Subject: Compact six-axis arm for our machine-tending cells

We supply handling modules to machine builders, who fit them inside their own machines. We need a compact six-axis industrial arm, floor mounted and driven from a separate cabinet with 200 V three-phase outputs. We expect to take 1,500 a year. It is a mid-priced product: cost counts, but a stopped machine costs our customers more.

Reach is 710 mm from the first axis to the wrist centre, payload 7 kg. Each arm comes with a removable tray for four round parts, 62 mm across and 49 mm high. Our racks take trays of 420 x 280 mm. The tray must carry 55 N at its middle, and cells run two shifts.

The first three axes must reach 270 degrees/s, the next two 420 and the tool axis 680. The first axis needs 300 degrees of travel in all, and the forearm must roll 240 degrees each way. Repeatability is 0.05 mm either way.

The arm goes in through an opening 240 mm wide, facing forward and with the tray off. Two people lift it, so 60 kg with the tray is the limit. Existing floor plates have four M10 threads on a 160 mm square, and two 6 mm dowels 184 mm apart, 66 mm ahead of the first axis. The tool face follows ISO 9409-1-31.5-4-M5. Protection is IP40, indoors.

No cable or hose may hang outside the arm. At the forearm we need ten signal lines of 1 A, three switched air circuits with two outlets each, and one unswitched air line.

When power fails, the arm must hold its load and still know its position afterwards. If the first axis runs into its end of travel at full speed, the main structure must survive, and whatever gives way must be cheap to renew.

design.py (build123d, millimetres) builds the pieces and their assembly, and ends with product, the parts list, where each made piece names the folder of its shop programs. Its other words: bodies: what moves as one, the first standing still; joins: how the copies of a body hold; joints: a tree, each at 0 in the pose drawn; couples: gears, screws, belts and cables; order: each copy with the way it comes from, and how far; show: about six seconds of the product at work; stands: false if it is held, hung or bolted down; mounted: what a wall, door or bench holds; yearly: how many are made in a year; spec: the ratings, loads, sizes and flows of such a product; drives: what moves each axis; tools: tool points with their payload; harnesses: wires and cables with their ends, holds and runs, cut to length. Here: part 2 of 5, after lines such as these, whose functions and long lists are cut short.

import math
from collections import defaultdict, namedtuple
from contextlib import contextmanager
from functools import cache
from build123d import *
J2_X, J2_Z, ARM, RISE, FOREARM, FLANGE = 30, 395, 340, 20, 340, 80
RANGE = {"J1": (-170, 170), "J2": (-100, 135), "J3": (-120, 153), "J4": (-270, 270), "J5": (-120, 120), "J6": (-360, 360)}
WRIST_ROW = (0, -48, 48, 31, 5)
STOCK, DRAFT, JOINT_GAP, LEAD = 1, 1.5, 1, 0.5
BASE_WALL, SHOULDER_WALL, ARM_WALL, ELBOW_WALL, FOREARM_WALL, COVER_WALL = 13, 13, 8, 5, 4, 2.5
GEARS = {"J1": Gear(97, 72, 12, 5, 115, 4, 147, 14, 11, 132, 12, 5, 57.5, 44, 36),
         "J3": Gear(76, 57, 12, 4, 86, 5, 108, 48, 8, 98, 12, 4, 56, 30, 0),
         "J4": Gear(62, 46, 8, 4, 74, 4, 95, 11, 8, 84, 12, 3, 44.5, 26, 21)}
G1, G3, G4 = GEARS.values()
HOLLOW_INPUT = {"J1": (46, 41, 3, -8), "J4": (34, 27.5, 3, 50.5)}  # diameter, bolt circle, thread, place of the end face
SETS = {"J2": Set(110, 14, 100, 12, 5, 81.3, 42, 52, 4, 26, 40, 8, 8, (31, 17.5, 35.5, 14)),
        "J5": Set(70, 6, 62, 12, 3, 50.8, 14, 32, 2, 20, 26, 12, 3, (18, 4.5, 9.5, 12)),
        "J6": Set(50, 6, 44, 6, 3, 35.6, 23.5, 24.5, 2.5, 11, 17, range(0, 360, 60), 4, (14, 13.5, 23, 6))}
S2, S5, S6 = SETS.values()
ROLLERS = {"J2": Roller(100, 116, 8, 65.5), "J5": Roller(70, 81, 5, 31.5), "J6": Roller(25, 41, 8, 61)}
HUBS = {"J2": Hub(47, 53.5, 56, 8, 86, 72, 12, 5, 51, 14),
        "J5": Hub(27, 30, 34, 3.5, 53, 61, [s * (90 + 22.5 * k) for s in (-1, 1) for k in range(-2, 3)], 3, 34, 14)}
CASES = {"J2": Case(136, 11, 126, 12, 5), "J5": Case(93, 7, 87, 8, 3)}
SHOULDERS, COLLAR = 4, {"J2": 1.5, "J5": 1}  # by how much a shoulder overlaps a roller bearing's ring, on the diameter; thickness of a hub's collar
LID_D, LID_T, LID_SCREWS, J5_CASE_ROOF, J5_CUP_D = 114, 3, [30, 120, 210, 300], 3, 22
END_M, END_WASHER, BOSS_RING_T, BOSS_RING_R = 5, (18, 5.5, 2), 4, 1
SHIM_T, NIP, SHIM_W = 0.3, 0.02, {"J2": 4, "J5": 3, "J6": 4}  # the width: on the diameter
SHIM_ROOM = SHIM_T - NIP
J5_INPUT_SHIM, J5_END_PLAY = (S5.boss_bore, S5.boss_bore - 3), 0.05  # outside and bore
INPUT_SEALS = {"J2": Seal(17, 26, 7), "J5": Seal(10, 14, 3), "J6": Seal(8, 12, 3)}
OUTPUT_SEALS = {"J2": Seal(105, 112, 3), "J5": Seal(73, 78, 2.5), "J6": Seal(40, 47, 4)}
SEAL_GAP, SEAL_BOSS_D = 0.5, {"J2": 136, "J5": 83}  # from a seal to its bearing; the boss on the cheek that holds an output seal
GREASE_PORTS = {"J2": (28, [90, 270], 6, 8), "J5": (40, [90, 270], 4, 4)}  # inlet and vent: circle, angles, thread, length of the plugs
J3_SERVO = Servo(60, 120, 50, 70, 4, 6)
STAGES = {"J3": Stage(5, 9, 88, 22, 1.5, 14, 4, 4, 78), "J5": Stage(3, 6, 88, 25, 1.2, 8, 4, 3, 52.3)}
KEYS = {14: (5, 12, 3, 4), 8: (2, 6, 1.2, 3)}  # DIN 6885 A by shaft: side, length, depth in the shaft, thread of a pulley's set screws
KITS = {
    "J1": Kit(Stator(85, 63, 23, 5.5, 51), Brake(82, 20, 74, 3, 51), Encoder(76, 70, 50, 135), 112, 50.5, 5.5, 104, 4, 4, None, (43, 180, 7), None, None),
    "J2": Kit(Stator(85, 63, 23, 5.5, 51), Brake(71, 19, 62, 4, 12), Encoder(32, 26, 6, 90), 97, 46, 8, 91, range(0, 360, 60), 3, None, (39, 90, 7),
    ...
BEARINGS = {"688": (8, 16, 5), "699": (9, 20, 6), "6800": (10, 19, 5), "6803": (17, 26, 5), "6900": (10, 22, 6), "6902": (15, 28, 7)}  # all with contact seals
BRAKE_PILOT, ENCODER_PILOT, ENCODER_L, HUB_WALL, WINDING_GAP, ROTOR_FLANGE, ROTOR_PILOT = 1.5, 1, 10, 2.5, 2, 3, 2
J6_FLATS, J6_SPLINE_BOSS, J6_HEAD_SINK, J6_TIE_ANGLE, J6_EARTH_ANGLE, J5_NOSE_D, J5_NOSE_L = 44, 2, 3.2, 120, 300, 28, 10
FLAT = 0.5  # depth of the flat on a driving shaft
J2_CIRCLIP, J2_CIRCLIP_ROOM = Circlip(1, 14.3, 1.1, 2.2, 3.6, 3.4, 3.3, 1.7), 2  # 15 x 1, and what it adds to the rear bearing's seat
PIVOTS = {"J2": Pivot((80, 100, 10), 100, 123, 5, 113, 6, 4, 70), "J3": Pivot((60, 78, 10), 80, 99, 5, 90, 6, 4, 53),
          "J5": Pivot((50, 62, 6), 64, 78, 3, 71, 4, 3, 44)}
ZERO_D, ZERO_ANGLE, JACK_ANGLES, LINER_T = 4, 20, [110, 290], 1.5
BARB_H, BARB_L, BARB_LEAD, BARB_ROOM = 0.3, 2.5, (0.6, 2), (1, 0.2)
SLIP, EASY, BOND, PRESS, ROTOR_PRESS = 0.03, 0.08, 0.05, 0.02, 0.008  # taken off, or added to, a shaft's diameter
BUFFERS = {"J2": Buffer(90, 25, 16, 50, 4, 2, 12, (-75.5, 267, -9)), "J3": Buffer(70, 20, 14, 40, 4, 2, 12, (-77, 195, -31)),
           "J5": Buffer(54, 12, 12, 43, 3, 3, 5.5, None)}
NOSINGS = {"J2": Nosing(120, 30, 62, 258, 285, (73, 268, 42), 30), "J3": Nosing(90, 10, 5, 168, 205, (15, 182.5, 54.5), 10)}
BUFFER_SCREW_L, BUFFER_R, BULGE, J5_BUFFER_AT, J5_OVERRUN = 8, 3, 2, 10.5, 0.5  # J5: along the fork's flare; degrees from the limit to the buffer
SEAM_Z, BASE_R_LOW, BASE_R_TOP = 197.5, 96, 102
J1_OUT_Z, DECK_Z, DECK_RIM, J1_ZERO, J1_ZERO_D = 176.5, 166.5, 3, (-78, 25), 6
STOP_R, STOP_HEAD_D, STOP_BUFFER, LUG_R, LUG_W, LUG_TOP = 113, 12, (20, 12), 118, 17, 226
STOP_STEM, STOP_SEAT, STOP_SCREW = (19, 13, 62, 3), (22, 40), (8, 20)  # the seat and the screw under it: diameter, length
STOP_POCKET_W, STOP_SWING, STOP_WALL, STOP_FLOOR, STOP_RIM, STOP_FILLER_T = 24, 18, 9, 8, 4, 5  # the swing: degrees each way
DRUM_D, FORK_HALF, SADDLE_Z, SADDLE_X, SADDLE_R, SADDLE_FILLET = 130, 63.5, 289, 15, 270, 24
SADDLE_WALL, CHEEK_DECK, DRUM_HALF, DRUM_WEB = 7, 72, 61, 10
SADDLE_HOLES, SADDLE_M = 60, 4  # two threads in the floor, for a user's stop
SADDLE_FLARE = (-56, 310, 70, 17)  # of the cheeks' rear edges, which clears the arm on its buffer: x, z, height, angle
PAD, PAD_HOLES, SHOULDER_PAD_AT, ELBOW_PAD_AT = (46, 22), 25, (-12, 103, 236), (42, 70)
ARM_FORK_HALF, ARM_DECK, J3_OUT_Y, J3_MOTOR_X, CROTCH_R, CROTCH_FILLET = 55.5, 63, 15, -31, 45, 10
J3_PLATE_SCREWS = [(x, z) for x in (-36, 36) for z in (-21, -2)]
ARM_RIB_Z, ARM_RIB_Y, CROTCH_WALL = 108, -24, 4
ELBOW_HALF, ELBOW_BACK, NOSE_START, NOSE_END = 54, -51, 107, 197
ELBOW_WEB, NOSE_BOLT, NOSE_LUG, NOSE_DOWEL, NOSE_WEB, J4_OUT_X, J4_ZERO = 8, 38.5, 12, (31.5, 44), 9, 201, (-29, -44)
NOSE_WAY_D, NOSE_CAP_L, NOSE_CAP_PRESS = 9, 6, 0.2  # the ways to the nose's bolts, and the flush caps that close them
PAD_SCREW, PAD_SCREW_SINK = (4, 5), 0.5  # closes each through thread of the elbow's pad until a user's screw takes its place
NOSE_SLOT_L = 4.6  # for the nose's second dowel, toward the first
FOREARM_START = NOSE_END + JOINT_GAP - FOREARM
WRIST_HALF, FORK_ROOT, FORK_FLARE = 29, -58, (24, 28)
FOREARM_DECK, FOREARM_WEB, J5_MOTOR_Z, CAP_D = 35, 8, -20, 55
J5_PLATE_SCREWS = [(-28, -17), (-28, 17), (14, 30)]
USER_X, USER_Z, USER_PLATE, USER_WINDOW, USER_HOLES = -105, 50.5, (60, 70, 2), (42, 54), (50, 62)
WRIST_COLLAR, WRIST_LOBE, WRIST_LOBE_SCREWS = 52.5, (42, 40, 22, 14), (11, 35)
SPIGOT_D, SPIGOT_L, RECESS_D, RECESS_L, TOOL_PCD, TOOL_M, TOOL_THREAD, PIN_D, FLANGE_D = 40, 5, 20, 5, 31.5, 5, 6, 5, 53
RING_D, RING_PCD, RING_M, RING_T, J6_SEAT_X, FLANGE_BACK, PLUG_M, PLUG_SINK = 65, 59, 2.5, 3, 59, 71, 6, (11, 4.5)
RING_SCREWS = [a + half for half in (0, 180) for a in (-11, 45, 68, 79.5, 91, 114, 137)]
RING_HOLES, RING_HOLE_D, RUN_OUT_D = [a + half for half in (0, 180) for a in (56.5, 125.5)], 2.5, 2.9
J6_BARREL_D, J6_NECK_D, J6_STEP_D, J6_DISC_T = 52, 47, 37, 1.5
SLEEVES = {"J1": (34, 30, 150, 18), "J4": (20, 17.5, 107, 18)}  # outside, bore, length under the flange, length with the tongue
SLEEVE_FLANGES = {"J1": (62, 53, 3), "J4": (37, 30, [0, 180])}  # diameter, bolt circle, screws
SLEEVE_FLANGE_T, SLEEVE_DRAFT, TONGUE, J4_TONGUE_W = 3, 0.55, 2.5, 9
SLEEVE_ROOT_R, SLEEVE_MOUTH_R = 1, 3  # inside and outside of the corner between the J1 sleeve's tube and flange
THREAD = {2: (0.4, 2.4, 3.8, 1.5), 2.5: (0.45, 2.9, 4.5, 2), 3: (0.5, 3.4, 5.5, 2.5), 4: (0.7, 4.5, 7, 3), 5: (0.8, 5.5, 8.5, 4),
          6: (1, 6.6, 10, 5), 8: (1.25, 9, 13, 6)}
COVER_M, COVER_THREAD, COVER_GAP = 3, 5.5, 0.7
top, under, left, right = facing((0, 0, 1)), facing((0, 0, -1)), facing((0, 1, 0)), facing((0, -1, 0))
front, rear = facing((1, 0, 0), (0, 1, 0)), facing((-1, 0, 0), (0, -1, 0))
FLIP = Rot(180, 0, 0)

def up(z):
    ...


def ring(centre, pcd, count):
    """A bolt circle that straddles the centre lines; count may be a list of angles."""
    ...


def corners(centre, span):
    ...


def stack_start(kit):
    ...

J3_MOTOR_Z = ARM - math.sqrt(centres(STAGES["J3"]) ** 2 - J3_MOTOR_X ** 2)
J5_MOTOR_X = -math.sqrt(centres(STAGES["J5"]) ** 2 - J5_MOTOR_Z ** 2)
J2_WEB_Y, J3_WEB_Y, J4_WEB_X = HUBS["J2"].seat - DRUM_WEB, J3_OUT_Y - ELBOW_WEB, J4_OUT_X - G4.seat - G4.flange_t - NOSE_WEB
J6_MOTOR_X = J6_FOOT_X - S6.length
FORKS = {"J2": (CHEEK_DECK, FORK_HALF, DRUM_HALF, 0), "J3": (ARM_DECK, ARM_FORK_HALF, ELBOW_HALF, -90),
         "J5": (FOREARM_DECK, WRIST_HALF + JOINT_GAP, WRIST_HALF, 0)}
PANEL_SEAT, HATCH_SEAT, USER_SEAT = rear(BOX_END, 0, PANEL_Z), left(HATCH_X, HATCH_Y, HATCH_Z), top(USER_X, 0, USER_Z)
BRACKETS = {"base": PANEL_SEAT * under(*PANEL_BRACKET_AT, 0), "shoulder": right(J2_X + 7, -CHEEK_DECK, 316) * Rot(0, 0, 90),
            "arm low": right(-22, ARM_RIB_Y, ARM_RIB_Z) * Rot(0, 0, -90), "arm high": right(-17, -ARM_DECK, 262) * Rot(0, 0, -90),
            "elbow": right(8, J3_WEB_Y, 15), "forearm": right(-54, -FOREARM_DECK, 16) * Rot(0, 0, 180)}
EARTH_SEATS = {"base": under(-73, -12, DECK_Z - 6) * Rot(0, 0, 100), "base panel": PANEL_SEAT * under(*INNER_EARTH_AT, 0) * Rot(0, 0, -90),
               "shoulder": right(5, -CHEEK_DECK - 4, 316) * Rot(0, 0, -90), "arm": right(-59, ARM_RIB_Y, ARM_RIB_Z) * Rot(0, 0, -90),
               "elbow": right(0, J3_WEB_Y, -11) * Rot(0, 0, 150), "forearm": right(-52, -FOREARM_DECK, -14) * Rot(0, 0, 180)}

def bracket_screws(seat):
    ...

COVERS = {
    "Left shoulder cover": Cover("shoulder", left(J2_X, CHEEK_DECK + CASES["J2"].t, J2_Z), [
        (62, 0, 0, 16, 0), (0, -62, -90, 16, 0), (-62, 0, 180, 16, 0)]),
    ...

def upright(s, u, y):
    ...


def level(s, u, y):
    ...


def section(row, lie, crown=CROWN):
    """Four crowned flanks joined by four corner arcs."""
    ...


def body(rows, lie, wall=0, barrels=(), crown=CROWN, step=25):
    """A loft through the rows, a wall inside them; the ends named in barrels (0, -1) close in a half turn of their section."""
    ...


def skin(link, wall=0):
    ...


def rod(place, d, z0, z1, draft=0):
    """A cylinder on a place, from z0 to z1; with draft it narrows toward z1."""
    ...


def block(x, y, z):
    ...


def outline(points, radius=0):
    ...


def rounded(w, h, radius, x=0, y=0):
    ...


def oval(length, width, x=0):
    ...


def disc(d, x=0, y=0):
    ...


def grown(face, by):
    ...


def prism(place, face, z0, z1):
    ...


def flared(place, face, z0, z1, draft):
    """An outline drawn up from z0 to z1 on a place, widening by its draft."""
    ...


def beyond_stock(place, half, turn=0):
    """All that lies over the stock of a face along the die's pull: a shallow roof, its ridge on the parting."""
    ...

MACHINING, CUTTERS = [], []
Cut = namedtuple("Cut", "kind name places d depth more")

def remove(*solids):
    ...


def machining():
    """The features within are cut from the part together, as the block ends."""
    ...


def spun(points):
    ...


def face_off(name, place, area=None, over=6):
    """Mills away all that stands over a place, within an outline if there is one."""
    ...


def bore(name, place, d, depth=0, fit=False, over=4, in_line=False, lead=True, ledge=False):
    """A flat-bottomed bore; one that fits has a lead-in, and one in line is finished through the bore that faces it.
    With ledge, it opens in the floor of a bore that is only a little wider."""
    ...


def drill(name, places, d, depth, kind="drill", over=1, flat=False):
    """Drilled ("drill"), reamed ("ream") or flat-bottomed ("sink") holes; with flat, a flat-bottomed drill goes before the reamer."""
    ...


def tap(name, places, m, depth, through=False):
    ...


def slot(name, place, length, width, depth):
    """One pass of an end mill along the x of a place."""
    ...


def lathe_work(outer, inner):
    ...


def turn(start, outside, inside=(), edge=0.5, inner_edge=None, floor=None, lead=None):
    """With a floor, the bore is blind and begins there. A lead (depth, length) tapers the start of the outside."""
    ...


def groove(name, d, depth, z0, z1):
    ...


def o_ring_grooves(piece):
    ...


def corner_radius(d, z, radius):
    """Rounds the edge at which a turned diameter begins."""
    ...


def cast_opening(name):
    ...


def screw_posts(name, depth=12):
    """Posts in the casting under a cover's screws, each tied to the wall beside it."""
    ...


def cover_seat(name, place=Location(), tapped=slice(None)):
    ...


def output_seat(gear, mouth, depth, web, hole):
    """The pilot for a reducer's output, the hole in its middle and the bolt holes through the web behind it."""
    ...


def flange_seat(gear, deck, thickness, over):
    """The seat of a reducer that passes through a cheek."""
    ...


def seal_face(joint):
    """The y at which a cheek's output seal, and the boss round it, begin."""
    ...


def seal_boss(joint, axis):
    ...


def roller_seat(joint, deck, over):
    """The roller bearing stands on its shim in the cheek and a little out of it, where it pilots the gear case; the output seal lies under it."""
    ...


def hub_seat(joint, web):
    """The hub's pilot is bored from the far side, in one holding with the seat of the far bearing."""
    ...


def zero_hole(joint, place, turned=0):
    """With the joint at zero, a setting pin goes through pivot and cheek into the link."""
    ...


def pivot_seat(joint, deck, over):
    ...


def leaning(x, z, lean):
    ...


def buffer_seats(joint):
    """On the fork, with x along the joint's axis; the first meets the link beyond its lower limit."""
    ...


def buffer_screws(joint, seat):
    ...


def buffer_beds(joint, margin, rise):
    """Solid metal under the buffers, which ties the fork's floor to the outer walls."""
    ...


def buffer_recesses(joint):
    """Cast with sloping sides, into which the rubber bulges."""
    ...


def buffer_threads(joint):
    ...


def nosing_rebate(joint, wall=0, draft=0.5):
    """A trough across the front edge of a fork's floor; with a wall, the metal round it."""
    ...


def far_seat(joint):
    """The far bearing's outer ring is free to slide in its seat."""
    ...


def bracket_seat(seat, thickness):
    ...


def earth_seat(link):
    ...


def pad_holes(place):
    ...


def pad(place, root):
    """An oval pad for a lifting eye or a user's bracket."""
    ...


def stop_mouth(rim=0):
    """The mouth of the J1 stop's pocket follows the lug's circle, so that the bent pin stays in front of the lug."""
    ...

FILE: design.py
def make_j1_stop_pin():
    """It is left soft. The taper spreads the bend over the stem's length."""
    (d, seat), (root_d, top_d, stem, cone) = STOP_SEAT, STOP_STEM
    neck, end = seat + stem, seat + stem + STOP_BUFFER[1]
    side = [(d / 2 - 1, 0), ((d - EASY) / 2, 3), ((d - EASY) / 2, seat), (root_d / 2, seat + cone), (top_d / 2, neck), (STOP_HEAD_D / 2, neck),
            (STOP_HEAD_D / 2, end - LEAD), (STOP_HEAD_D / 2 - LEAD, end)]
    MACHINING.append(Cut("turn", "", [], 0, 0, {"outer": side, "inner": []}))
    with BuildPart() as pin:
        add(lathe_work(side, []))
        with machining():
            tap("screw", [under(0, 0, 0)], STOP_SCREW[0], STOP_SCREW[1] - STOP_FLOOR + 2)
    return pin.part


def make_j1_stop_filler():
    """White closed-cell foam keeps dirt out of the pocket; the pin tears through it as it bends."""
    with BuildPart() as filler:
        extrude(Pos(STOP_R, 0) * stop_mouth(), STOP_FILLER_T)
        holes([Location()], STOP_STEM[1])
    return filler.part


# ================================================================ shoulder
def saddle(wall=0):
    """The gap between the cheeks, with its arched floor."""
    profile = rounded(260, 2 * (CHEEK_DECK + STOCK if wall else FORK_HALF), SADDLE_FILLET + wall, SADDLE_R - wall + 130)
    return Pos(SADDLE_X, 0, SADDLE_Z - SADDLE_R) * Rot(0, -125, 0) * Solid.revolve(profile, 70, Axis.Y)


def saddle_flare():
    x, z, height, angle = SADDLE_FLARE
    return flared(Pos(x, 0, z) * Rot(0, angle, 0) * rear(0, 0, 0), rounded(2 * FORK_HALF - 1.5, height, 14), 0, 30, angle)


SHOULDER_PADS = [side(SHOULDER_PAD_AT[0], s * SHOULDER_PAD_AT[1], SHOULDER_PAD_AT[2]) for side, s in ((left, 1), (right, -1))]
SADDLE_THREADS = [top(J2_X, s * SADDLE_HOLES / 2, SADDLE_Z) for s in (-1, 1)]
J1_FLANGE_Z = J1_OUT_Z + G1.seat + G1.flange_t


@cache
def shoulder_blank():
    lug = [(SEAM_Z - 3, 85, LUG_R, LUG_W / 2, 5), (LUG_TOP - 12, 85, LUG_R - 1, LUG_W / 2, 5)]
    with BuildPart() as blank:
        add(skin("shoulder"))
        add(body(lug, upright, barrels=[-1], step=15))
        remove(cast_opening("Left shoulder cover"), cast_opening("Right shoulder cover"))
        add([pad(p, 12) for p in SHOULDER_PADS])
        remove(beyond_stock(under(0, 0, SEAM_Z + JOINT_GAP), BASE_R_TOP))
    return blank.part


@cache
def shoulder_core():
    axis, floor = left(J2_X, 0, J2_Z), J1_FLANGE_Z - STOCK
    with BuildPart() as core:
        add(skin("shoulder", SHOULDER_WALL))
        remove(saddle(SADDLE_WALL), *buffer_beds("J2", 12, 10), nosing_rebate("J2", 10), *[rod(p, 12, -10, 0) for p in SADDLE_THREADS])
        remove(spun([(G1.body_d / 2 - 1.5, floor), (120, floor), (120, floor + 12), (G1.body_d / 2 - 1.5, floor + 12)]))
        remove(*screw_posts("Right shoulder cover"), rod(EARTH_SEATS["shoulder"], 16, -6, STOCK))
        add(rod(Location(), 2 * (BASE_R_TOP - SHOULDER_WALL - 3), SEAM_Z - 30, SEAM_Z))
        add(saddle() & block((-125, 130), (-99, 99), (200, 495)))
        add([*buffer_recesses("J2"), nosing_rebate("J2"), saddle_flare()])
        remove(seal_boss("J2", axis))
        add([rod(axis, OUTPUT_SEALS["J2"].d - 3, 50, 78), rod(axis, PIVOTS["J2"].body_d - 3, -78, -50)])
    return core.part


def make_shoulder():
    floor = under(0, 0, J1_FLANGE_Z)
    with BuildPart() as shoulder:
        add(shoulder_blank())
        remove(shoulder_core())
        with machining():
            face_off("skirt", under(0, 0, SEAM_Z + JOINT_GAP))
            bore("J1 reducer seat", floor, G1.flange_d + 2)
            bore("J1 reducer pilot", floor, G1.body_d, 12, fit=True)
            tap("J1 reducer bolts", ring(floor, G1.pcd, G1.n), G1.m, 11, through=True)
            drill("zero hole", [under(*J1_ZERO, J1_FLANGE_Z - STOCK)], J1_ZERO_D, 7, "ream")
            cover_seat("Left shoulder cover", tapped=slice(0))
            roller_seat("J2", left(J2_X, CHEEK_DECK, J2_Z), 14)
            cover_seat("Right shoulder cover")
            pivot_seat("J2", right(J2_X, -CHEEK_DECK, J2_Z), 12)
            bracket_seat(BRACKETS["shoulder"], 5)
            earth_seat("shoulder")
            buffer_threads("J2")
            tap("stop threads", SADDLE_THREADS, SADDLE_M, 5.5)
            for place in SHOULDER_PADS:
                face_off("lifting pad", place, oval(PAD[0] + 4, PAD[1] + 4), over=3)
                tap("lifting eye", pad_holes(place), 5, 9)
    return shoulder.part


# ================================================================ lower arm
def crotch(wall=0):
    """The gap between the arm's cheeks; its floor is a rounded roof over the J3 motor."""
    r, reach = CROTCH_R - wall, 140
    spot = lambda a, along=0: (J3_MOTOR_X + r * math.cos(a) + along * math.sin(a), J3_MOTOR_Z + r * math.sin(a) - along * math.cos(a))
    fore, aft = math.radians(41), math.radians(120)
    sky = [spot(fore), spot(fore, reach), (spot(fore, reach)[0], 460), (spot(aft, -reach)[0], 460), spot(aft, -reach), spot(aft)]
    side = Face(Wire([*Wire.make_polygon(sky, close=False).edges(), Edge.make_three_point_arc(spot(aft), spot(math.pi / 2), spot(fore))]))
    half = ARM_DECK + STOCK if wall else ARM_FORK_HALF
    gap = prism(right(0, 0, 0), side, -half, half)
    floor = [e for e in gap.edges() if abs(e.center().Y) > half - 1 and e.bounding_box().max.Z < ARM]
    return gap.fillet(CROTCH_FILLET + wall, floor)


def j3_plate_outline():
    return outline([(-43, 30), (43, 30), (43, -7), (30, -14), (30, -30), (-30, -30), (-30, -14), (-43, -7)], 5)


@cache
def arm_blank():
    with BuildPart() as blank:
        add(skin("arm"))
        add([rod(side(0, 0, 0), DRUM_D, DRUM_HALF - 12.5, DRUM_HALF + STOCK, 3) for side in (left, right)])
        remove(cast_opening("Left arm cover"), cast_opening("Right arm cover"))
    return blank.part


@cache
def arm_core():
    j2, j3, kit, motor = left(0, 0, 0), left(0, 0, ARM), KITS["J2"], left(J3_MOTOR_X, 0, J3_MOTOR_Z)
    web, side, hub = J2_WEB_Y - STOCK, J3_SERVO.side, HUBS["J2"]
    with BuildPart() as core:
        add(skin("arm", ARM_WALL))
        remove(crotch(CROTCH_WALL))
        remove(*[bed.cut(prism(motor, rounded(side + 4, 3 * side, 0), -70, 70)) for bed in [*buffer_beds("J3", 10, 8), nosing_rebate("J3", 8)]])
        remove(block((-120, 60), (ARM_FORK_HALF - 2, ARM_DECK + STOCK + 0.5), (J3_MOTOR_Z - 56, J3_MOTOR_Z + 40)))
        remove(rod(j2, DRUM_D - 4, web - 3, 70), rod(j2, DRUM_D - 4, -70, 14 - DRUM_HALF))
        remove(block((-120, 60), (ARM_RIB_Y - STOCK, ARM_RIB_Y + 6), (ARM_RIB_Z - 11, ARM_RIB_Z + 11)))
        remove(*screw_posts("Left arm cover")[2:], *screw_posts("Right arm cover"))
        add([rod(j2, kit.d - 3, -90, web), rod(j2, hub.spigot_d - 3, 0, 60), rod(j2, ROLLERS["J2"].bore - 3, hub.seat + STOCK, 90)])
        add(prism(COVERS["Right arm cover"].seam, rounded(85, 42, 3, J3_MOTOR_X, ARM_RIB_Z + 1.5), -8, 5))
        add(prism(motor, rounded(side + 3, side + 6, 11), 40, ARM_DECK + 4))
        add(crotch() & block((-115, 90), (-99, 99), (150, 430)))
        add([*buffer_recesses("J3"), nosing_rebate("J3")])
        add([rod(j3, G3.body_d - 3, 45, 68), rod(j3, PIVOTS["J3"].body_d - 3, -68, -45)])
    return core.part


def make_lower_arm():
    kit, motor = KITS["J2"], left(J3_MOTOR_X, ARM_DECK, J3_MOTOR_Z)
    with BuildPart() as arm:
        add(arm_blank())
        remove(arm_core())
        with machining():
            for side, s in ((left, 1), (right, -1)):
                bore("drum face", side(0, s * DRUM_HALF, 0), DRUM_D + 1)
            far_seat("J2")
            bore("way for the motor", right(0, 16 - DRUM_HALF, 0), kit.d + 2.2, over=8)
            bore("motor pilot", right(0, J2_WEB_Y - 4, 0), kit.d, 4, fit=True, lead=False)
            hub_seat("J2", J2_WEB_Y)
            tap("motor screws", ring(left(0, HUBS["J2"].seat, 0), kit.pcd, kit.angles), kit.m, DRUM_WEB, through=True)
            cover_seat("Left arm cover", tapped=slice(2, None))
            flange_seat(G3, left(0, ARM_DECK, ARM), ARM_DECK - ARM_FORK_HALF, 11)
            face_off("motor plate seat", motor, grown(j3_plate_outline(), 1.5), over=11)
            tap("motor plate screws", [motor * Pos(x, -z) for x, z in J3_PLATE_SCREWS], 4, 8.5)
            pivot_seat("J3", right(0, -ARM_DECK, ARM), 18)
            earth_seat("arm")
            bracket_seat(BRACKETS["arm low"], 6)
            bracket_seat(BRACKETS["arm high"], ARM_DECK - ARM_FORK_HALF)
            cover_seat("Right arm cover")
            buffer_threads("J3")
    return arm.part


# ================================================================ elbow
ELBOW_PAD = top(ELBOW_PAD_AT[0], 0, ELBOW_PAD_AT[1]) * Rot(0, 0, 90)
NOSE_BOLTS = (2 * NOSE_BOLT, 2 * NOSE_BOLT)


def nose_dowels(side):
    return [side(NOSE_START, s * NOSE_DOWEL[0], RISE + s * NOSE_DOWEL[1]) for s in (-1, 1)]


def nose_lugs(x0, x1):
    return [rod(p, 32, x0, x1) for p in corners(front(0, 0, RISE), (86, 86))]


@cache
def elbow_blank():
    with BuildPart() as blank:
        add(skin("elbow"))
        add([rod(side(0, 0, 0), 100, ELBOW_HALF - 8, ELBOW_HALF + STOCK, 10) for side in (left, right)])
        remove(rod(left(0, 0, 0), G3.body_d - 2, J3_OUT_Y + G3.step, 70, -DRAFT))
        add(pad(ELBOW_PAD * up(1), 6).cut(beyond_stock(ELBOW_PAD, PAD[0] / 2, 90)))
        remove(beyond_stock(front(NOSE_START, 0, 0), ELBOW_HALF, 90), beyond_stock(rear(ELBOW_BACK, 0, 0), ELBOW_HALF, 90))
    return blank.part


@cache
def elbow_core():
    axis, bearing = left(0, 0, 0), PIVOTS["J3"].bearing
    with BuildPart() as core:
        add(skin("elbow", ELBOW_WALL))
        add(block((ELBOW_BACK + 9, NOSE_START + 30), (-99, 99), (-99, 99)), mode=Mode.INTERSECT)
        add(prism(COVERS["Elbow cover"].seam, rounded(62, 48, 8, 7), -14, 25))
        remove(rod(axis, G3.body_d + 12, J3_WEB_Y - STOCK, 60), rod(axis, bearing[1] + 28, -60, bearing[2] + 2 - ELBOW_HALF))
        remove(*nose_lugs(NOSE_START - 16, NOSE_START + 5))
        add(rod(axis, bearing[1] - 9, -80, -30))
    return core.part

def make_elbow_housing():
    joint, bearing, sunk = front(NOSE_START, 0, RISE), PIVOTS["J3"].bearing, J3_OUT_Y + G3.step - 1
    with BuildPart() as elbow:
        add(elbow_blank())
        remove(elbow_core())
        with machining():
            face_off("joint face", joint)
            tap("nose bolts", corners(joint, NOSE_BOLTS), 5, 11)
            drill("nose dowels", nose_dowels(front), 4, 6, "ream")
            for side, s in ((left, 1), (right, -1)):
                bore("side face", side(0, s * ELBOW_HALF, 0), 101)
            bore("room for the reducer", left(0, ELBOW_HALF, 0), G3.body_d + 3, ELBOW_HALF - sunk)
            output_seat(G3, left(0, sunk, 0), sunk - J3_OUT_Y, ELBOW_WEB, 0)
            drill("datum of both sides", [left(0, J3_OUT_Y, 0)], 6, ELBOW_WEB + 1.5, "ream")
            behind = under(0, 0, -ELBOW_WEB)
            tap("bracket screws", [p * behind for p in bracket_screws(BRACKETS["elbow"])], 3, ELBOW_WEB + STOCK, through=True)
            tap("earth screw", [EARTH_SEATS["elbow"] * behind], 4, ELBOW_WEB + STOCK, through=True)
            far_seat("J3")
            bore("seat of the output bolts", right(0, J3_WEB_Y, 0), bearing[1] - 6, over=58)
            cover_seat("Elbow cover")
            face_off("user pad", ELBOW_PAD, oval(PAD[0] + 4, PAD[1] + 4), over=3)
            tap("user threads", pad_holes(ELBOW_PAD), PAD_SCREW[0], 7, through=True)
    return elbow.part


@cache
def nose_blank():
    with BuildPart() as blank:
        add(skin("elbow"))
        remove(beyond_stock(front(NOSE_END, 0, 0), ELBOW_HALF, 90), beyond_stock(rear(NOSE_START, 0, 0), ELBOW_HALF, 90))
    return blank.part


@cache
def nose_core():
    axis, seat = front(0, 0, RISE), J4_WEB_X + NOSE_WEB
    with BuildPart() as core:
        add(skin("elbow", ELBOW_WALL))
        add(block((NOSE_START - 30, J4_WEB_X - STOCK), (-99, 99), (-99, 99)), mode=Mode.INTERSECT)
        remove(*nose_lugs(NOSE_START - 5, NOSE_START + NOSE_LUG + STOCK))
        add([rod(axis, G4.body_d - 3, seat - 20, seat + 5), rod(axis, G4.flange_d - 1, seat + STOCK, NOSE_END + 30)])
    return core.part


def make_elbow_nose():
    seat, kit, (first, second) = front(J4_WEB_X + NOSE_WEB, 0, RISE), KITS["J4"], nose_dowels(rear)
    toward = (second.inverse() * first).position
    with BuildPart() as nose:
        add(nose_blank())
        remove(nose_core())
        with machining():
            face_off("joint face", rear(NOSE_START, 0, RISE))
            drill("nose bolts", corners(rear(NOSE_START, 0, RISE), NOSE_BOLTS), THREAD[5][1], NOSE_LUG + 2)
            drill("dowel hole", [first], 4, 7, "ream")
            slot("dowel slot", second * Rot(0, 0, math.degrees(math.atan2(toward.Y, toward.X))), NOSE_SLOT_L, 4 + SLIP, 6)
            bore("motor seat", rear(J4_WEB_X, 0, RISE), kit.d + 3)
            face_off("front face", front(NOSE_END, 0, RISE))
            flange_seat(G4, seat, NOSE_WEB, 18)
            tap("motor screws", ring(seat, kit.pcd, kit.angles), kit.m, NOSE_WEB, through=True)
            drill("zero hole", [front(NOSE_END, 0, RISE) * Pos(*J4_ZERO)], ZERO_D, 6, "ream")
            drill("ways to the bolts", corners(front(NOSE_START + NOSE_LUG, 0, RISE), NOSE_BOLTS), NOSE_WAY_D, 0, "sink", over=NOSE_END - NOSE_START - NOSE_LUG + 1)
    return nose.part


# ================================================================ forearm
def wrist_gap(wall=0):
    x, (z, angle) = FORK_ROOT - wall, FORK_FLARE
    back = x - (75 - z) * math.tan(math.radians(angle))
    side = outline([(back, 75), (x, z), (x, -z), (back, -75), (75, -75), (75, 75)], 8)
    half = FOREARM_DECK + STOCK if wall else WRIST_HALF + JOINT_GAP
    return prism(right(0, 0, 0), side, -half, half)


def j5_plate_outline():
    return outline([(-35, 22.5), (21, 22.5), (21, -36), (4, -36), (-8, -23), (-35, -23)], 4)


def wrist_reliefs(wall=0):
    """Recesses in the cheeks' edges that let the wrist's nose swing past."""
    half, (r, far) = RING_D / 2 + JOINT_GAP + wall, (WRIST_COLLAR - JOINT_GAP - wall, 80)
    return [prism(right(0, 0, 0), outline([(-5, 0), (-5, s * far), (-far - 5 - 1.5 * wall, s * far), (-6 - 1.5 * wall, 0)]) - disc(2 * r), -half, half) for s in (-1, 1)]


@cache
def forearm_blank():
    opening = cast_opening("Forearm cover")
    with BuildPart() as blank:
        add(skin("forearm"))
        remove(opening, FLIP * opening, beyond_stock(rear(FOREARM_START, 0, 0), 45, 90))
    return blank.part


@cache
def forearm_core():
    axis, web, posts = left(0, 0, 0), J4_OUT_X - FOREARM + FOREARM_WEB + STOCK, screw_posts("Forearm cover")
    side = KITS["J5"].d
    with BuildPart() as core:
        add(skin("forearm", FOREARM_WALL))
        remove(block((-160, web), (-99, 99), (-99, 99)), wrist_gap(FOREARM_WALL + 0.5), *wrist_reliefs(FOREARM_WALL))
        # The motor's deck is lower at the rear, where a hand goes in to the hoses.
        remove(*[block((x, -50), (WRIST_HALF, FOREARM_DECK + STOCK + 0.5), (-60, z)) for x, z in ((-140, 12), (-108, 20))])
        remove(prism(USER_SEAT, rounded(USER_PLATE[0] + 6, USER_PLATE[1] + 6, 4), -6, 9))
        remove(*posts, *[FLIP * p for p in posts])
        remove(*buffer_beds("J5", 5, 0))
        add(prism(left(J5_MOTOR_X, 0, J5_MOTOR_Z), oval(side + 6, side + 2), 20, FOREARM_DECK + 4))
        add(prism(USER_SEAT, rounded(*USER_WINDOW, 4), -9, 22))
        add([wrist_gap(), *wrist_reliefs()])
        remove(seal_boss("J5", axis))
        add([rod(axis, OUTPUT_SEALS["J5"].d - 3, 25, 40), rod(axis, PIVOTS["J5"].body_d - 3, -40, -25)])
        add(rod(front(FORK_ROOT, 0, 0), CAP_D - 2 * STOCK, -10, 3))
    return core.part


def make_forearm():
    output, cheek = J4_OUT_X - FOREARM, FOREARM_DECK - WRIST_HALF - JOINT_GAP
    motor = left(J5_MOTOR_X, FOREARM_DECK, J5_MOTOR_Z)
    with BuildPart() as forearm:
        add(forearm_blank())
        remove(forearm_core())
        with machining():
            cover_seat("Forearm cover")
            pivot_seat("J5", right(0, -FOREARM_DECK, 0), 9)
            earth_seat("forearm")
            bracket_seat(BRACKETS["forearm"], cheek)
            face_off("seat of the output bolts", right(output + FOREARM_WEB, WRIST_HALF - 1, 0), rounded(18, 70, 8.5, 9), over=72)
            cover_seat("Forearm cover", FLIP, slice(-1))
            roller_seat("J5", left(0, FOREARM_DECK, 0), 9)
            face_off("motor plate seat", motor, grown(j5_plate_outline(), 1.5), over=9)
            tap("motor plate screws", [motor * Pos(x, -z) for x, z in J5_PLATE_SCREWS], 3, 6, through=True)
            face_off("rear face", rear(FOREARM_START, 0, 0))
            output_seat(G4, rear(FOREARM_START, 0, 0), output - FOREARM_START, FOREARM_WEB, 0)
            bore("sleeve seat", rear(output, 0, 0), SLEEVES["J4"][0] + EASY, FOREARM_WEB + 1, fit=True)
            drill("zero hole", [rear(FOREARM_START, *J4_ZERO)], ZERO_D, output - FOREARM_START + FOREARM_WEB + 1.5, "ream")
            tap("sleeve screws", ring(rear(output, 0, 0), *SLEEVE_FLANGES["J4"][1:]), 3, FOREARM_WEB, through=True)
            bore("cap seat", front(FORK_ROOT, 0, 0), CAP_D, FOREARM_WALL + 5, over=1)
            face_off("user plate seat", USER_SEAT, rounded(USER_PLATE[0] + 1, USER_PLATE[1] + 1, 5.5), over=5)
            tap("user plate screws", corners(USER_SEAT, USER_HOLES), 3, 6, through=True)
            buffer_threads("J5")
    return forearm.part


def buffer_holes(joint, draft=0):
    b = BUFFERS[joint]
    return [rod(p, THREAD[b.m][1], 0, b.heads).fuse(rod(p, 2 * b.m + 0.3, b.heads, b.height, -draft)) for p in buffer_screws(joint, Location())]


def nosing_bodies(joint):
    """In the frame of a nosing's seat: its rebate, the link's skin, and the room over the fork's floor."""
    n, home = NOSINGS[joint], leaning(*NOSINGS[joint].seat).inverse()
    link, cove = {"J2": ("shoulder", SADDLE_FILLET), "J3": ("arm", CROTCH_FILLET)}[joint]
    room = prism(home * front(n.back, 0, n.top), rounded(2 * FORKS[joint][1], 120, cove, 0, 60), -1, 90)
    return home * nosing_rebate(joint), home * skin(link), room


def nosing(joint):
    """Rubber of 90 Shore A that carries the fork's floor level out to the link's skin."""
    rebate, outer, room = nosing_bodies(joint)
    with BuildPart() as edge:
        add(rebate)
        add(outer, mode=Mode.INTERSECT)
        remove(room)
    return edge.part


def make_j2_nosing():
    return nosing("J2")


def make_j3_nosing():
    return nosing("J3")


def make_j5_buffer():
    """A saddle of 90 Shore A that fits the wrist's nose."""
    b = BUFFERS["J5"]
    nose = buffer_seats("J5")[0].inverse() * Rot(0, RANGE["J5"][0] - J5_OVERRUN, 0) * front(0, 0, 0)
    with BuildPart() as buffer:
        extrude(rounded(b.length, b.width, 1.5), b.height, taper=1)
        remove(rod(nose, RING_D, 0, FLANGE), *buffer_holes("J5", 1))
    return buffer.part


# ================================================================ wrist
LOBE_SCREWS = corners(front(WRIST_LOBE[0] - 1, 0, 0), [2 * v for v in WRIST_LOBE_SCREWS])


@cache
def wrist_blank():
    reach, high, half, r = WRIST_LOBE
    with BuildPart() as blank:
        add(Solid.revolve(Face(section(WRIST_ROW, upright, 3)).split(Plane.YZ), 360, Axis.Y))
        add(Solid.make_loft([section((x, -high - s, high + s, half + s, r + s), level) for x, s in ((10, 2), (reach + 3, 0))])
            .cut(beyond_stock(front(reach - 1.5, 0, 0), half, 90)))
        add(front(0, 0, 0) * spun([(0, 20), (RING_D / 2 - 1, 20), (RING_D / 2, 40), (RING_D / 2, J6_SEAT_X + 5), (0, J6_SEAT_X + 5)]))
        remove(beyond_stock(front(J6_SEAT_X, 0, 0), RING_D / 2, 90))
    return blank.part


@cache
def wrist_core():
    kit, hub, axis, nose = KITS["J6"], HUBS["J5"], left(0, 0, 0), front(0, 0, 0)
    with BuildPart() as core:
        add(rod(axis, 2 * (WRIST_ROW[2] - 5), -21, J6_FLATS / 2 + STOCK))
        remove(block((26, 60), (-40, 40), (-60, 60)))
        remove(*[block((-50, 50), (15, 30), (s * 17, s * 50)) for s in (-1, 1)])  # pads for the hub's bolts
        add(rod(nose, kit.d + 4, J6_MOTOR_X - kit.length - 8, J6_MOTOR_X + 1) & block((-50, 50), (-J6_FLATS / 2 - STOCK, J6_FLATS / 2 + STOCK), (-50, 50)))
        add([rod(nose, J6_BARREL_D - 3, J6_MOTOR_X + 0.5, 85), rod(axis, PIVOTS["J5"].bearing[1] - 7, -55, 0), rod(axis, hub.spigot_d - 3, 0, 50)])
        add(rod(axis, hub.spigot_d + 5, 0, J6_FLATS / 2 + STOCK))
    return core.part


def make_wrist_housing():
    mouth = front(J6_SEAT_X, 0, 0)
    with BuildPart() as wrist:
        add(wrist_blank())
        remove(wrist_core())
        with machining():
            for side, s in ((left, 1), (right, -1)):
                bore("side face", side(0, s * WRIST_HALF, 0), 2 * WRIST_COLLAR, over=6)
            far_seat("J5")
            bore("way for the leads", right(0, -20, 0), PIVOTS["J5"].bearing[1] - 4)
            hub_seat("J5", J6_FLATS / 2 + STOCK)
            face_off("seat of the J6 drive", mouth)
            bore("pilot of the J6 drive", mouth, J6_BARREL_D, J6_SEAT_X - J6_MOTOR_X + 0.5, fit=True)
            tap("ring screws", ring(mouth, RING_PCD, RING_SCREWS), RING_M, 4.7)
            drill("zero holes", ring(mouth, RING_PCD, RING_HOLES), RING_HOLE_D, 4, "ream")  # a gauge pins the flange's pin hole to these
            drill("screw seats", LOBE_SCREWS, 6, 0, "sink", over=3)
            tap("user threads", LOBE_SCREWS, 3, 7)
    return wrist.part


# ================================================================ cable sleeves
def j1_sleeve_bodies():
    """The outside and the bore: a drafted tube, its flange, and on the +y side a tongue for a cable tie."""
    (d, inside, low, high), flange_d, t = SLEEVES["J1"], SLEEVE_FLANGES["J1"][0], SLEEVE_FLANGE_T
    lean = math.tan(math.radians(SLEEVE_DRAFT))
    side = outline([(0, -low), (d / 2 - low * lean, -low), (d / 2, 0), (flange_d / 2 - 0.1, 0), (flange_d / 2, t), (d / 2, t),
                    (d / 2 - (high - t) * lean, high), (0, high)])
    side = side.fillet_2d(SLEEVE_ROOT_R, side.vertices().sort_by_distance((d / 2, t / 2, 0))[:2])
    mouth = outline([(0, -low), (inside / 2 - low * lean, -low), (inside / 2 + t * lean, t), (d / 2 + SLEEVE_MOUTH_R, t), (d / 2 + SLEEVE_MOUTH_R, high + 1), (0, high + 1)])
    mouth = mouth.fillet_2d(SLEEVE_MOUTH_R, mouth.vertices().sort_by_distance((inside / 2, t, 0))[:1])
    outer, bell = (Solid.revolve(right(0, 0, 0) * face, 360, Axis.Z) for face in (side, mouth))
    open_side = rounded(2 * d, 2 * d, 1, 0, inside / 2 - TONGUE - d)
    way_through = rod(Location(), inside - 2 * low * lean, -low, high + 1, -SLEEVE_DRAFT)
    return outer.cut(flared(up(t), open_side, 0, high, 1)), way_through.fuse(bell & flared(up(t - SLEEVE_MOUTH_R), grown(open_side, -0.5), 0, high, 3))


def make_j1_sleeve():
    outer, inner = j1_sleeve_bodies()
    with BuildPart() as part:
        add(outer)
        remove(inner)
        holes(ring(Location(), *SLEEVE_FLANGES["J1"][1:]), THREAD[3][1])
    return part.part


def make_j4_sleeve():
    """It has a tongue for the wires and one for the hoses, so that neither tie presses on the other bundle."""
    (d, inside, low, high), t = SLEEVES["J4"], SLEEVE_FLANGE_T
    with BuildPart() as part:
        turn(-low, [(d, 0), (SLEEVE_FLANGES["J4"][0], t), (d + 2, high)], [(inside, high)], edge=0.3, inner_edge=0.6)
        with machining():
            for s in (-1, 1):
                face_off("beside the tongues", up(t), rounded(2 * d, d, 5, 0, s * (d + J4_TONGUE_W) / 2), over=high)
            drill("screw holes", ring(up(t), *SLEEVE_FLANGES["J4"][1:]), THREAD[3][1], t + 0.5)
    return part.part


# ================================================================ turned pieces of the forked joints
def pivot_end(joint):
    deck, _, half, _ = FORKS[joint]
    return half - deck - PIVOTS[joint].bearing[2]


def pivot(joint):
    """Carries the far bearing and lets the harness through; two threads jack it out."""
    p, end = PIVOTS[joint], pivot_end(joint)
    (d, _, width), face = p.bearing, up(p.flange_t)
    with BuildPart() as part:
        turn(end, [(d + PRESS, end + width), (d + 3.5, end + width + 1.5), (p.body_d - EASY, 0), (p.flange_d, p.flange_t)],
             [(p.bore + BARB_ROOM[0], end + BARB_L + BARB_ROOM[1]), (p.bore, p.flange_t)])
        with machining():
            drill("bolt holes", ring(face, p.pcd, p.n), THREAD[p.m][1], p.flange_t + 0.5)
            drill("way to the zero hole", zero_hole(joint, face), ZERO_D + 0.5, p.flange_t + 0.5)
            tap("jacking threads", ring(face, p.pcd, JACK_ANGLES), p.m, p.flange_t, through=True)
    return part.part


def make_j2_pivot():
    return pivot("J2")


def make_j3_pivot():
    return pivot("J3")


def make_j5_pivot():
    return pivot("J5")


def liner(joint):
    """Keeps the harness off the pivot's steel. It snaps in, and lies between its flange and its barb."""
    p, end = PIVOTS[joint], pivot_end(joint)
    barb_d = p.bore + EASY + 2 * BARB_H
    with BuildPart() as part:
        turn(end, [(barb_d, p.flange_t), (p.bore + 5, p.flange_t + LINER_T)], [(p.bore - 2 * LINER_T, p.flange_t + LINER_T)],
             edge=0.3, inner_edge=0.8, lead=BARB_LEAD)
        groove("seat behind the barb", barb_d, BARB_H, end + BARB_L, p.flange_t)
    return part.part


def make_j2_liner():
    return liner("J2")


def make_j3_liner():
    return liner("J3")


def make_j5_liner():
    return liner("J5")


def output_hub(joint):
    """Its collar clamps the roller bearing's inner ring on shim and spacer; the flexspline stands on its floor. At J5 its middle is closed."""
    hub, gears, roller = HUBS[joint], SETS[joint], ROLLERS[joint]
    start, end = hub.seat - hub.spigot_l, roller.start + roller.width + COLLAR[joint]
    lip = [(J5_INPUT_SHIM[1], J5_SHIM_Y)] * (joint == "J5")
    surface = end if hub.pcd > hub.bore else hub.floor
    with BuildPart() as part:
        turn(start, [(hub.spigot_d - SLIP, hub.seat), (roller.bore - SLIP, end - COLLAR[joint]), (roller.bore + SHOULDERS, end)],
             [*lip, (gears.boss_bore + SLIP, hub.floor), (hub.bore, end)], edge=0.3, floor=J5_SHIM_Y - 0.5 if lip else None)
        o_ring_grooves(f"{joint} hub")
        with machining():
            drill("counterbores", ring(up(surface), hub.pcd, hub.n), THREAD[hub.m][2] + 0.5, surface - hub.heads, "sink")
            drill("bolt holes", ring(up(hub.heads), hub.pcd, hub.n), THREAD[hub.m][1], hub.heads - hub.seat + 0.5)
            tap("flexspline screws", ring(up(hub.floor), gears.boss_pcd, gears.boss_n), gears.boss_m, hub.floor - start, through=True)
    return part.part


def make_j2_hub():
    return output_hub("J2")


def make_j5_hub():
    return output_hub("J5")


def spacer(joint):
    """The output seal runs on its ground outside."""
    roller = ROLLERS[joint]
    end = roller.start - SHIM_ROOM
    with BuildPart() as part:
        turn(seal_face(joint) - JOINT_GAP, [(OUTPUT_SEALS[joint].bore, end)], [(roller.bore, end)], edge=0.3)
    return part.part


def make_j2_spacer():
    return spacer("J2")


def make_j5_spacer():
    return spacer("J5")


def spline_start(joint):
    return HUBS[joint].floor + SETS[joint].length - SETS[joint].width


def case_mouth(joint):
    """A gear case's pilot on the roller bearing, and its room for the hub's collar."""
    roller = ROLLERS[joint]
    return [(roller.d + SLIP, roller.start + roller.width), (roller.d - SHOULDERS, roller.start + roller.width + COLLAR[joint] + 0.5)]


def case_holes(joint, cover_places):
    case, face = CASES[joint], up(FORKS[joint][0] + CASES[joint].t)
    drill("bolt holes", ring(face, case.pcd, case.n), THREAD[case.m][1], case.t + 0.5)
    tap("cover screws", [face * Pos(x, y) for x, y, *_ in cover_places], COVER_M, COVER_THREAD + 1.5, through=joint == "J5")


def make_j2_gear_case():
    face, seat = CHEEK_DECK + CASES["J2"].t, spline_start("J2")
    with BuildPart() as case:
        turn(CHEEK_DECK, [(CASES["J2"].d, face)], [*case_mouth("J2"), (HUBS["J2"].bore, seat), (S2.d + SLIP, face)], edge=0.3)
        with machining():
            case_holes("J2", COVERS["Left shoulder cover"].screws)
            tap("circular spline", ring(up(seat), S2.pcd, S2.n), S2.m, seat - case_mouth("J2")[1][1], through=True)
    return case.part


J5_TAIL_Y = HUBS["J5"].floor + S5.boss_t - BEARINGS["699"][2]
J5_SHIM_Y = J5_TAIL_Y - J5_END_PLAY - SHIM_T
J5_ROOF_Y = spline_start("J5") + S5.width + J5_CASE_ROOF
J5_NECK_Y = HUBS["J5"].floor + S5.hub[2] + 0.5
J5_SEAL_Y = J5_NECK_Y + BEARINGS["6800"][2] + 0.3


def grease_ports(joint, face):
    return ring(face, *GREASE_PORTS[joint][:2])


def make_j5_gear_case():
    with BuildPart() as case:
        turn(FOREARM_DECK, [(CASES["J5"].d, FOREARM_DECK + CASES["J5"].t), (S5.d + 6, J5_ROOF_Y), (J5_CUP_D + 6, J5_ROOF_Y + 1)],
             [*case_mouth("J5"), (S5.d + SLIP, J5_ROOF_Y - J5_CASE_ROOF), (J5_CUP_D, J5_ROOF_Y + 1)], edge=0.3)
        with machining():
            case_holes("J5", COVERS["Forearm cover"].screws[-1:])
            drill("circular spline", ring(up(J5_ROOF_Y), S5.pcd, S5.n), THREAD[S5.m][1], J5_CASE_ROOF + 0.5)
            tap("grease ports", grease_ports("J5", up(J5_ROOF_Y)), GREASE_PORTS["J5"][2], J5_CASE_ROOF, through=True)
    return case.part


def make_j5_bearing_cup():
    """Bonded into the gear case from inside, up to its shoulder; it holds the input shaft's bearing over its whole width, and the seal beyond it."""
    (_, outside, width), seal = BEARINGS["6800"], INPUT_SEALS["J5"]
    end = J5_SEAL_Y + seal.width
    with BuildPart() as cup:
        turn(J5_NECK_Y, [(J5_CUP_D + 2.5, J5_ROOF_Y - J5_CASE_ROOF), (J5_CUP_D - SLIP, end)],
             [(outside + SLIP, J5_NECK_Y + width), (seal.d, end)], edge=0.3)
    return cup.part


def make_j2_boss_ring():
    """Centres the flexspline on the hub, and spreads the load of its screws. It bears within the boss only, and its edge rolls away from the diaphragm."""
    with BuildPart() as part:
        turn(-2, [(S2.boss_bore - SLIP, S2.boss_t), (S2.boss_d, S2.boss_t + BOSS_RING_T)], [(INPUT_SEALS["J2"].bore + 4, S2.boss_t + BOSS_RING_T)], edge=0.3)
        corner_radius(S2.boss_d, S2.boss_t, BOSS_RING_R)
        with machining():
            drill("bolt holes", ring(up(S2.boss_t + BOSS_RING_T), S2.boss_pcd, S2.boss_n), THREAD[S2.boss_m][1] - 0.5, BOSS_RING_T + 0.5)
    return part.part


def shaft_flat(d, z0, z1):
    face_off("flat", rear(FLAT - d / 2, 0, (z0 + z1) / 2), rounded(30, z1 - z0, 3.5), over=FLAT + 0.2)


def key_place(d, z):
    """The floor of a keyway, with x along the shaft."""
    return rear(KEYS[d][2] - d / 2, 0, z) * Rot(0, 0, 90)


def keyway(d, z):
    side, length, depth, _ = KEYS[d]
    slot("keyway", key_place(d, z) * up(depth), length, side, depth)


def pulley_half(stage):
    return stage.width / 2 + 0.5


def make_j5_input_shaft():
    stage, (tail, _, tail_l), (_, start, _, seat_d) = STAGES["J5"], BEARINGS["699"], S5.hub
    seat = HUBS["J5"].floor + start
    with BuildPart() as shaft:
        turn(J5_TAIL_Y, [(tail - ROTOR_PRESS, J5_TAIL_Y + tail_l), (tail + 3, J5_TAIL_Y + tail_l + 1), (seat_d + 4, seat), (seat_d + PRESS, J5_NECK_Y),
                         (BEARINGS["6800"][0] + ROTOR_PRESS, J5_NECK_Y + BEARINGS["6800"][2]), (INPUT_SEALS["J5"].bore - SLIP, stage.y - pulley_half(stage)),
                         (stage.shaft_d - SLIP, stage.y + stage.width / 2 + stage.rim)], edge=0.3)
        with machining():
            shaft_flat(seat_d, seat + 0.5, seat + 8)
            keyway(stage.shaft_d, stage.y)
    return shaft.part


# ================================================================ turned pieces of the built-in motors
def motor_back(kit, angle):
    """A place on the rear face of a motor's housing, with x along its rim."""
    return Rot(0, 0, angle) * under(kit.pcd / 2, 0, -BRAKE_PILOT) * Rot(0, 0, 90)

def motor_housing(joint):
    """A cup that the stator is bonded into; its floor pilots the brake, and holds the rear bearing where there is one."""
    kit, back = KITS[joint], under(0, 0, -BRAKE_PILOT)
    mouth_d, mouth_l = kit.mouth or (0, 0)
    centre = [(kit.brake.bore + 2, kit.floor)]
    if kit.bearing:
        _, outside, width = BEARINGS[kit.bearing]
        centre = [(outside + SLIP, width), (outside - 3, kit.floor)]
    (radius, angle, way_w), winding = kit.leads, (kit.stator.d + kit.stator.gap_d) / 4
    with BuildPart() as cup:
        turn(-BRAKE_PILOT, [(kit.d - EASY, kit.length)],
             [(kit.brake.d + SLIP, 0), *centre, (kit.stator.d - 1.5, stack_start(kit)), (kit.stator.d + BOND, kit.length - mouth_l)]
             + [(mouth_d + SLIP, kit.length)] * bool(kit.mouth), edge=0.3)
        with machining():
            slot("way for the leads", *ring(back, radius + winding, [-angle]), radius - winding + way_w, way_w, BRAKE_PILOT + kit.floor + WINDING_GAP + 1)
            tap("brake screws", ring(FLIP, kit.brake.pcd, 4), kit.brake.m, kit.floor, through=True)
            if joint == "J5":
                tap("motor screws", ring(up(kit.length), kit.pcd, kit.angles), kit.m, 7.5)
            else:
                drill("screw holes", ring(back, kit.pcd, kit.angles), THREAD[kit.m][1], kit.length / 2 + 2)
                drill("screw holes", ring(up(kit.length), kit.pcd, kit.angles), THREAD[kit.m][1], kit.length / 2)
            if joint == "J6":
                drill("seats of the screws", ring(back, kit.pcd, kit.angles), THREAD[kit.m][2] + 1, J6_HEAD_SINK, "sink")
                tap("tie mount and earth screw", [motor_back(kit, a) for a in (J6_TIE_ANGLE, J6_EARTH_ANGLE)], 3, 8)
                for side, s in ((front, 1), (rear, -1)):
                    face_off("flat", side(s * J6_FLATS / 2, 0, 0), over=4)
    return cup.part


def make_j1_motor_housing():
    return motor_housing("J1")


def make_j2_motor_housing():
    return motor_housing("J2")


def make_j4_motor_housing():
    return motor_housing("J4")


def make_j5_motor_housing():
    return motor_housing("J5")


def make_j6_motor_housing():
    return motor_housing("J6")


def circlip_room(kit):
    """The J2 wave generator thrusts both ways, so that shaft's rear bearing stands between a collar and a circlip."""
    return J2_CIRCLIP_ROOM if kit == KITS["J2"] else 0


def rotor_steps(kit):
    """From the rear: the seats of encoder disc, brake hub and bearing, a collar, and the seat of the magnet ring."""
    start, steps = stack_start(kit), [(kit.encoder.bore - SLIP, -kit.brake.length)]
    if kit.bearing:
        d, _, width = BEARINGS[kit.bearing]
        steps += [(kit.brake.bore - SLIP, -0.5 - circlip_room(kit)), (d + ROTOR_PRESS, width), (d + 2, start - 3.5)]
    else:
        steps += [(kit.brake.bore - SLIP, start - 3.5)]
    return steps + [(kit.stator.hub_d + 3, start - 2), (kit.stator.hub_d - BOND, start + kit.stator.stack + 2)]


def rotor_tail(kit):
    return 3 - kit.brake.length - ENCODER_L


def input_end(joint):
    """In a motor's frame, the end face of the reducer's hollow shaft."""
    return KITS[joint].length + {"J1": J1_OUT_Z + HOLLOW_INPUT["J1"][3] - DECK_Z, "J4": J4_OUT_X - HOLLOW_INPUT["J4"][3] - J4_WEB_X}[joint]


def hollow_rotor(joint):
    """Piloted and screwed on the reducer's hollow shaft, whose two bearings carry it."""
    kit, (d, pcd, m, _), face = KITS[joint], HOLLOW_INPUT[joint], input_end(joint)
    *steps, (seat_d, _) = rotor_steps(kit)
    with BuildPart() as rotor:
        turn(rotor_tail(kit), [*steps, (seat_d, face + ROTOR_PILOT)],
             [(pcd + THREAD[m][2] + 0.5, face - ROTOR_FLANGE), (GEARS[joint].bore - 0.4, face), (d + SLIP, face + ROTOR_PILOT)], edge=0.3)
        with machining():
            drill("screw holes", ring(up(face), pcd, 6), THREAD[m][1] - 0.2, ROTOR_FLANGE + 0.5)
            shaft_flat(kit.brake.bore, -kit.brake.length, -1)
    return rotor.part


def make_j1_rotor():
    return hollow_rotor("J1")


def make_j4_rotor():
    return hollow_rotor("J4")


# In a motor's frame: where the bearing at its drive end starts, and the origin of the link or of the gear set.
NOSE_BEARING = {"J2": KITS["J2"].length + DRUM_WEB - HUBS["J2"].spigot_l, "J5": KITS["J5"].length + J5_NOSE_L - BEARINGS[KITS["J5"].nose][2],
                "J6": KITS["J6"].length - KITS["J6"].mouth[1]}
J2_SET_Z, J5_LINK_Z, J6_SET_Z = KITS["J2"].length - J2_WEB_Y + HUBS["J2"].floor, KITS["J5"].length - FOREARM_DECK, KITS["J6"].length + S6.length
J2_KEY_Z = J2_SET_Z + (S2.hub[1] + S2.hub[2]) / 2
J6_SEAL_Z = NOSE_BEARING["J6"] + BEARINGS[KITS["J6"].nose][2] + SEAL_GAP


def rotor_shaft(joint):
    kit, stage, nose = KITS[joint], STAGES["J5"], NOSE_BEARING[joint]
    d, _, width = BEARINGS[kit.nose]
    # A seal's track is a little under the bearing's seat, so that the bearing passes it without a score.
    drive_end = {"J2": [(d + ROTOR_PRESS, nose + width), (INPUT_SEALS["J2"].bore - SLIP, J2_SET_Z + S2.hub[1]), (S2.hub[3] - SLIP, J2_SET_Z + S2.hub[2] - 0.5)],
                 "J5": [(d + ROTOR_PRESS, J5_LINK_Z + stage.y - stage.width / 2 - stage.rim), (stage.shaft_d - SLIP, J5_LINK_Z + stage.y + stage.width / 2 + 1)],
                 "J6": [(d + ROTOR_PRESS, nose + width), (INPUT_SEALS["J6"].bore - SLIP, J6_SET_Z - S6.hub[2]), (S6.hub[3] + PRESS, J6_SET_Z - S6.hub[1])]}[joint]
    end = drive_end[-1][1]
    with BuildPart() as shaft:
        turn(rotor_tail(kit), [*rotor_steps(kit), (d + 2.5, nose), *drive_end], edge=0.3)
        if joint == "J2":
            seat = BEARINGS[kit.bearing][0] + ROTOR_PRESS
            groove("circlip groove", seat, (seat - J2_CIRCLIP.groove_d) / 2, -J2_CIRCLIP.groove_w, 0)
        with machining():
            shaft_flat(kit.brake.bore, -kit.brake.length, -1 - circlip_room(kit))
            if joint == "J2":
                keyway(S2.hub[3], J2_KEY_Z)
                tap("end screw", [up(end)], END_M, 10)
            elif joint == "J5":
                keyway(stage.shaft_d, J5_LINK_Z + stage.y)
            else:
                shaft_flat(S6.hub[3], J6_SET_Z - S6.hub[2] + 0.5, end + 4)
    return shaft.part


def make_j2_shaft():
    return rotor_shaft("J2")


def make_j5_shaft():
    return rotor_shaft("J5")


def make_j6_shaft():
    return rotor_shaft("J6")


def make_j5_shield():
    """Lies shut in at the mouth of the motor's housing; the bearing at the drive end slides in it."""
    kit = KITS["J5"]
    (d, depth), (_, outside, width) = kit.mouth, BEARINGS[kit.nose]
    end = NOSE_BEARING["J5"] + width + 1.5
    with BuildPart() as shield:
        turn(kit.length - depth, [(d, kit.length), (J5_NOSE_D, end)], [(outside + SLIP, end - 1), (outside - 3, end)], edge=0.3)
    return shield.part


def make_j6_shield():
    """Holds the bearing at the drive end; with its O-ring and the input seal it parts the motor from the gear's grease."""
    kit, seal = KITS["J6"], INPUT_SEALS["J6"]
    (d, depth), outside, end = kit.mouth, BEARINGS[kit.nose][1], J6_SEAL_Z + seal.width
    with BuildPart() as shield:
        turn(kit.length - depth, [(d, kit.length - J6_SPLINE_BOSS), (outside + 4, end)], [(outside + SLIP, J6_SEAL_Z), (seal.d, end)], edge=0.3)
        o_ring_grooves("J6 shield")
    return shield.part


# ================================================================ turned pieces at the flange
J6_ROLLER_END = ROLLERS["J6"].start + ROLLERS["J6"].width


def ring_holes(x):
    drill("screw holes", ring(up(x), RING_PCD, RING_SCREWS), THREAD[RING_M][1], RING_T + 0.5)
    drill("zero holes", ring(up(x), RING_PCD, RING_HOLES), RING_HOLE_D + 0.4, RING_T + 0.5)


def make_j6_gear_case():
    """With motor, gear set, roller bearing and flange it is one cartridge, which comes out of the wrist at the front."""
    roller, spline = ROLLERS["J6"], J6_MOTOR_X + S6.width
    with BuildPart() as case:
        turn(spline - 1.5, [(J6_BARREL_D - SLIP, J6_SEAT_X), (RING_D, J6_SEAT_X + RING_T), (J6_NECK_D - SLIP, J6_ROLLER_END - 0.3)],
             [(S6.d + SLIP, spline), (roller.d - SHOULDERS + 0.5, roller.start - SHIM_ROOM), (roller.d + SLIP, J6_ROLLER_END - 0.3)], edge=0.3)
        o_ring_grooves("J6 gear case")
        with machining():
            ring_holes(J6_SEAT_X + RING_T)
            tap("motor screws", ring(under(0, 0, spline), S6.pcd, S6.n), S6.m, 9.5)
    return case.part


def make_j6_ring():
    """Its lip clamps the roller bearing's outer ring, and its mouth holds the output seal."""
    seal, end = OUTPUT_SEALS["J6"], FLANGE - SPIGOT_L
    with BuildPart() as cap:
        turn(J6_SEAT_X + RING_T, [(RING_D, J6_SEAT_X + 2 * RING_T), (FLANGE_D, end)],
             [(J6_NECK_D, J6_ROLLER_END), (J6_STEP_D + 0.6, FLANGE_BACK - 0.5), (SPIGOT_D + 2, FLANGE_BACK), (seal.d, end)], edge=0.3)
        with machining():
            ring_holes(J6_SEAT_X + 2 * RING_T)
    return cap.part
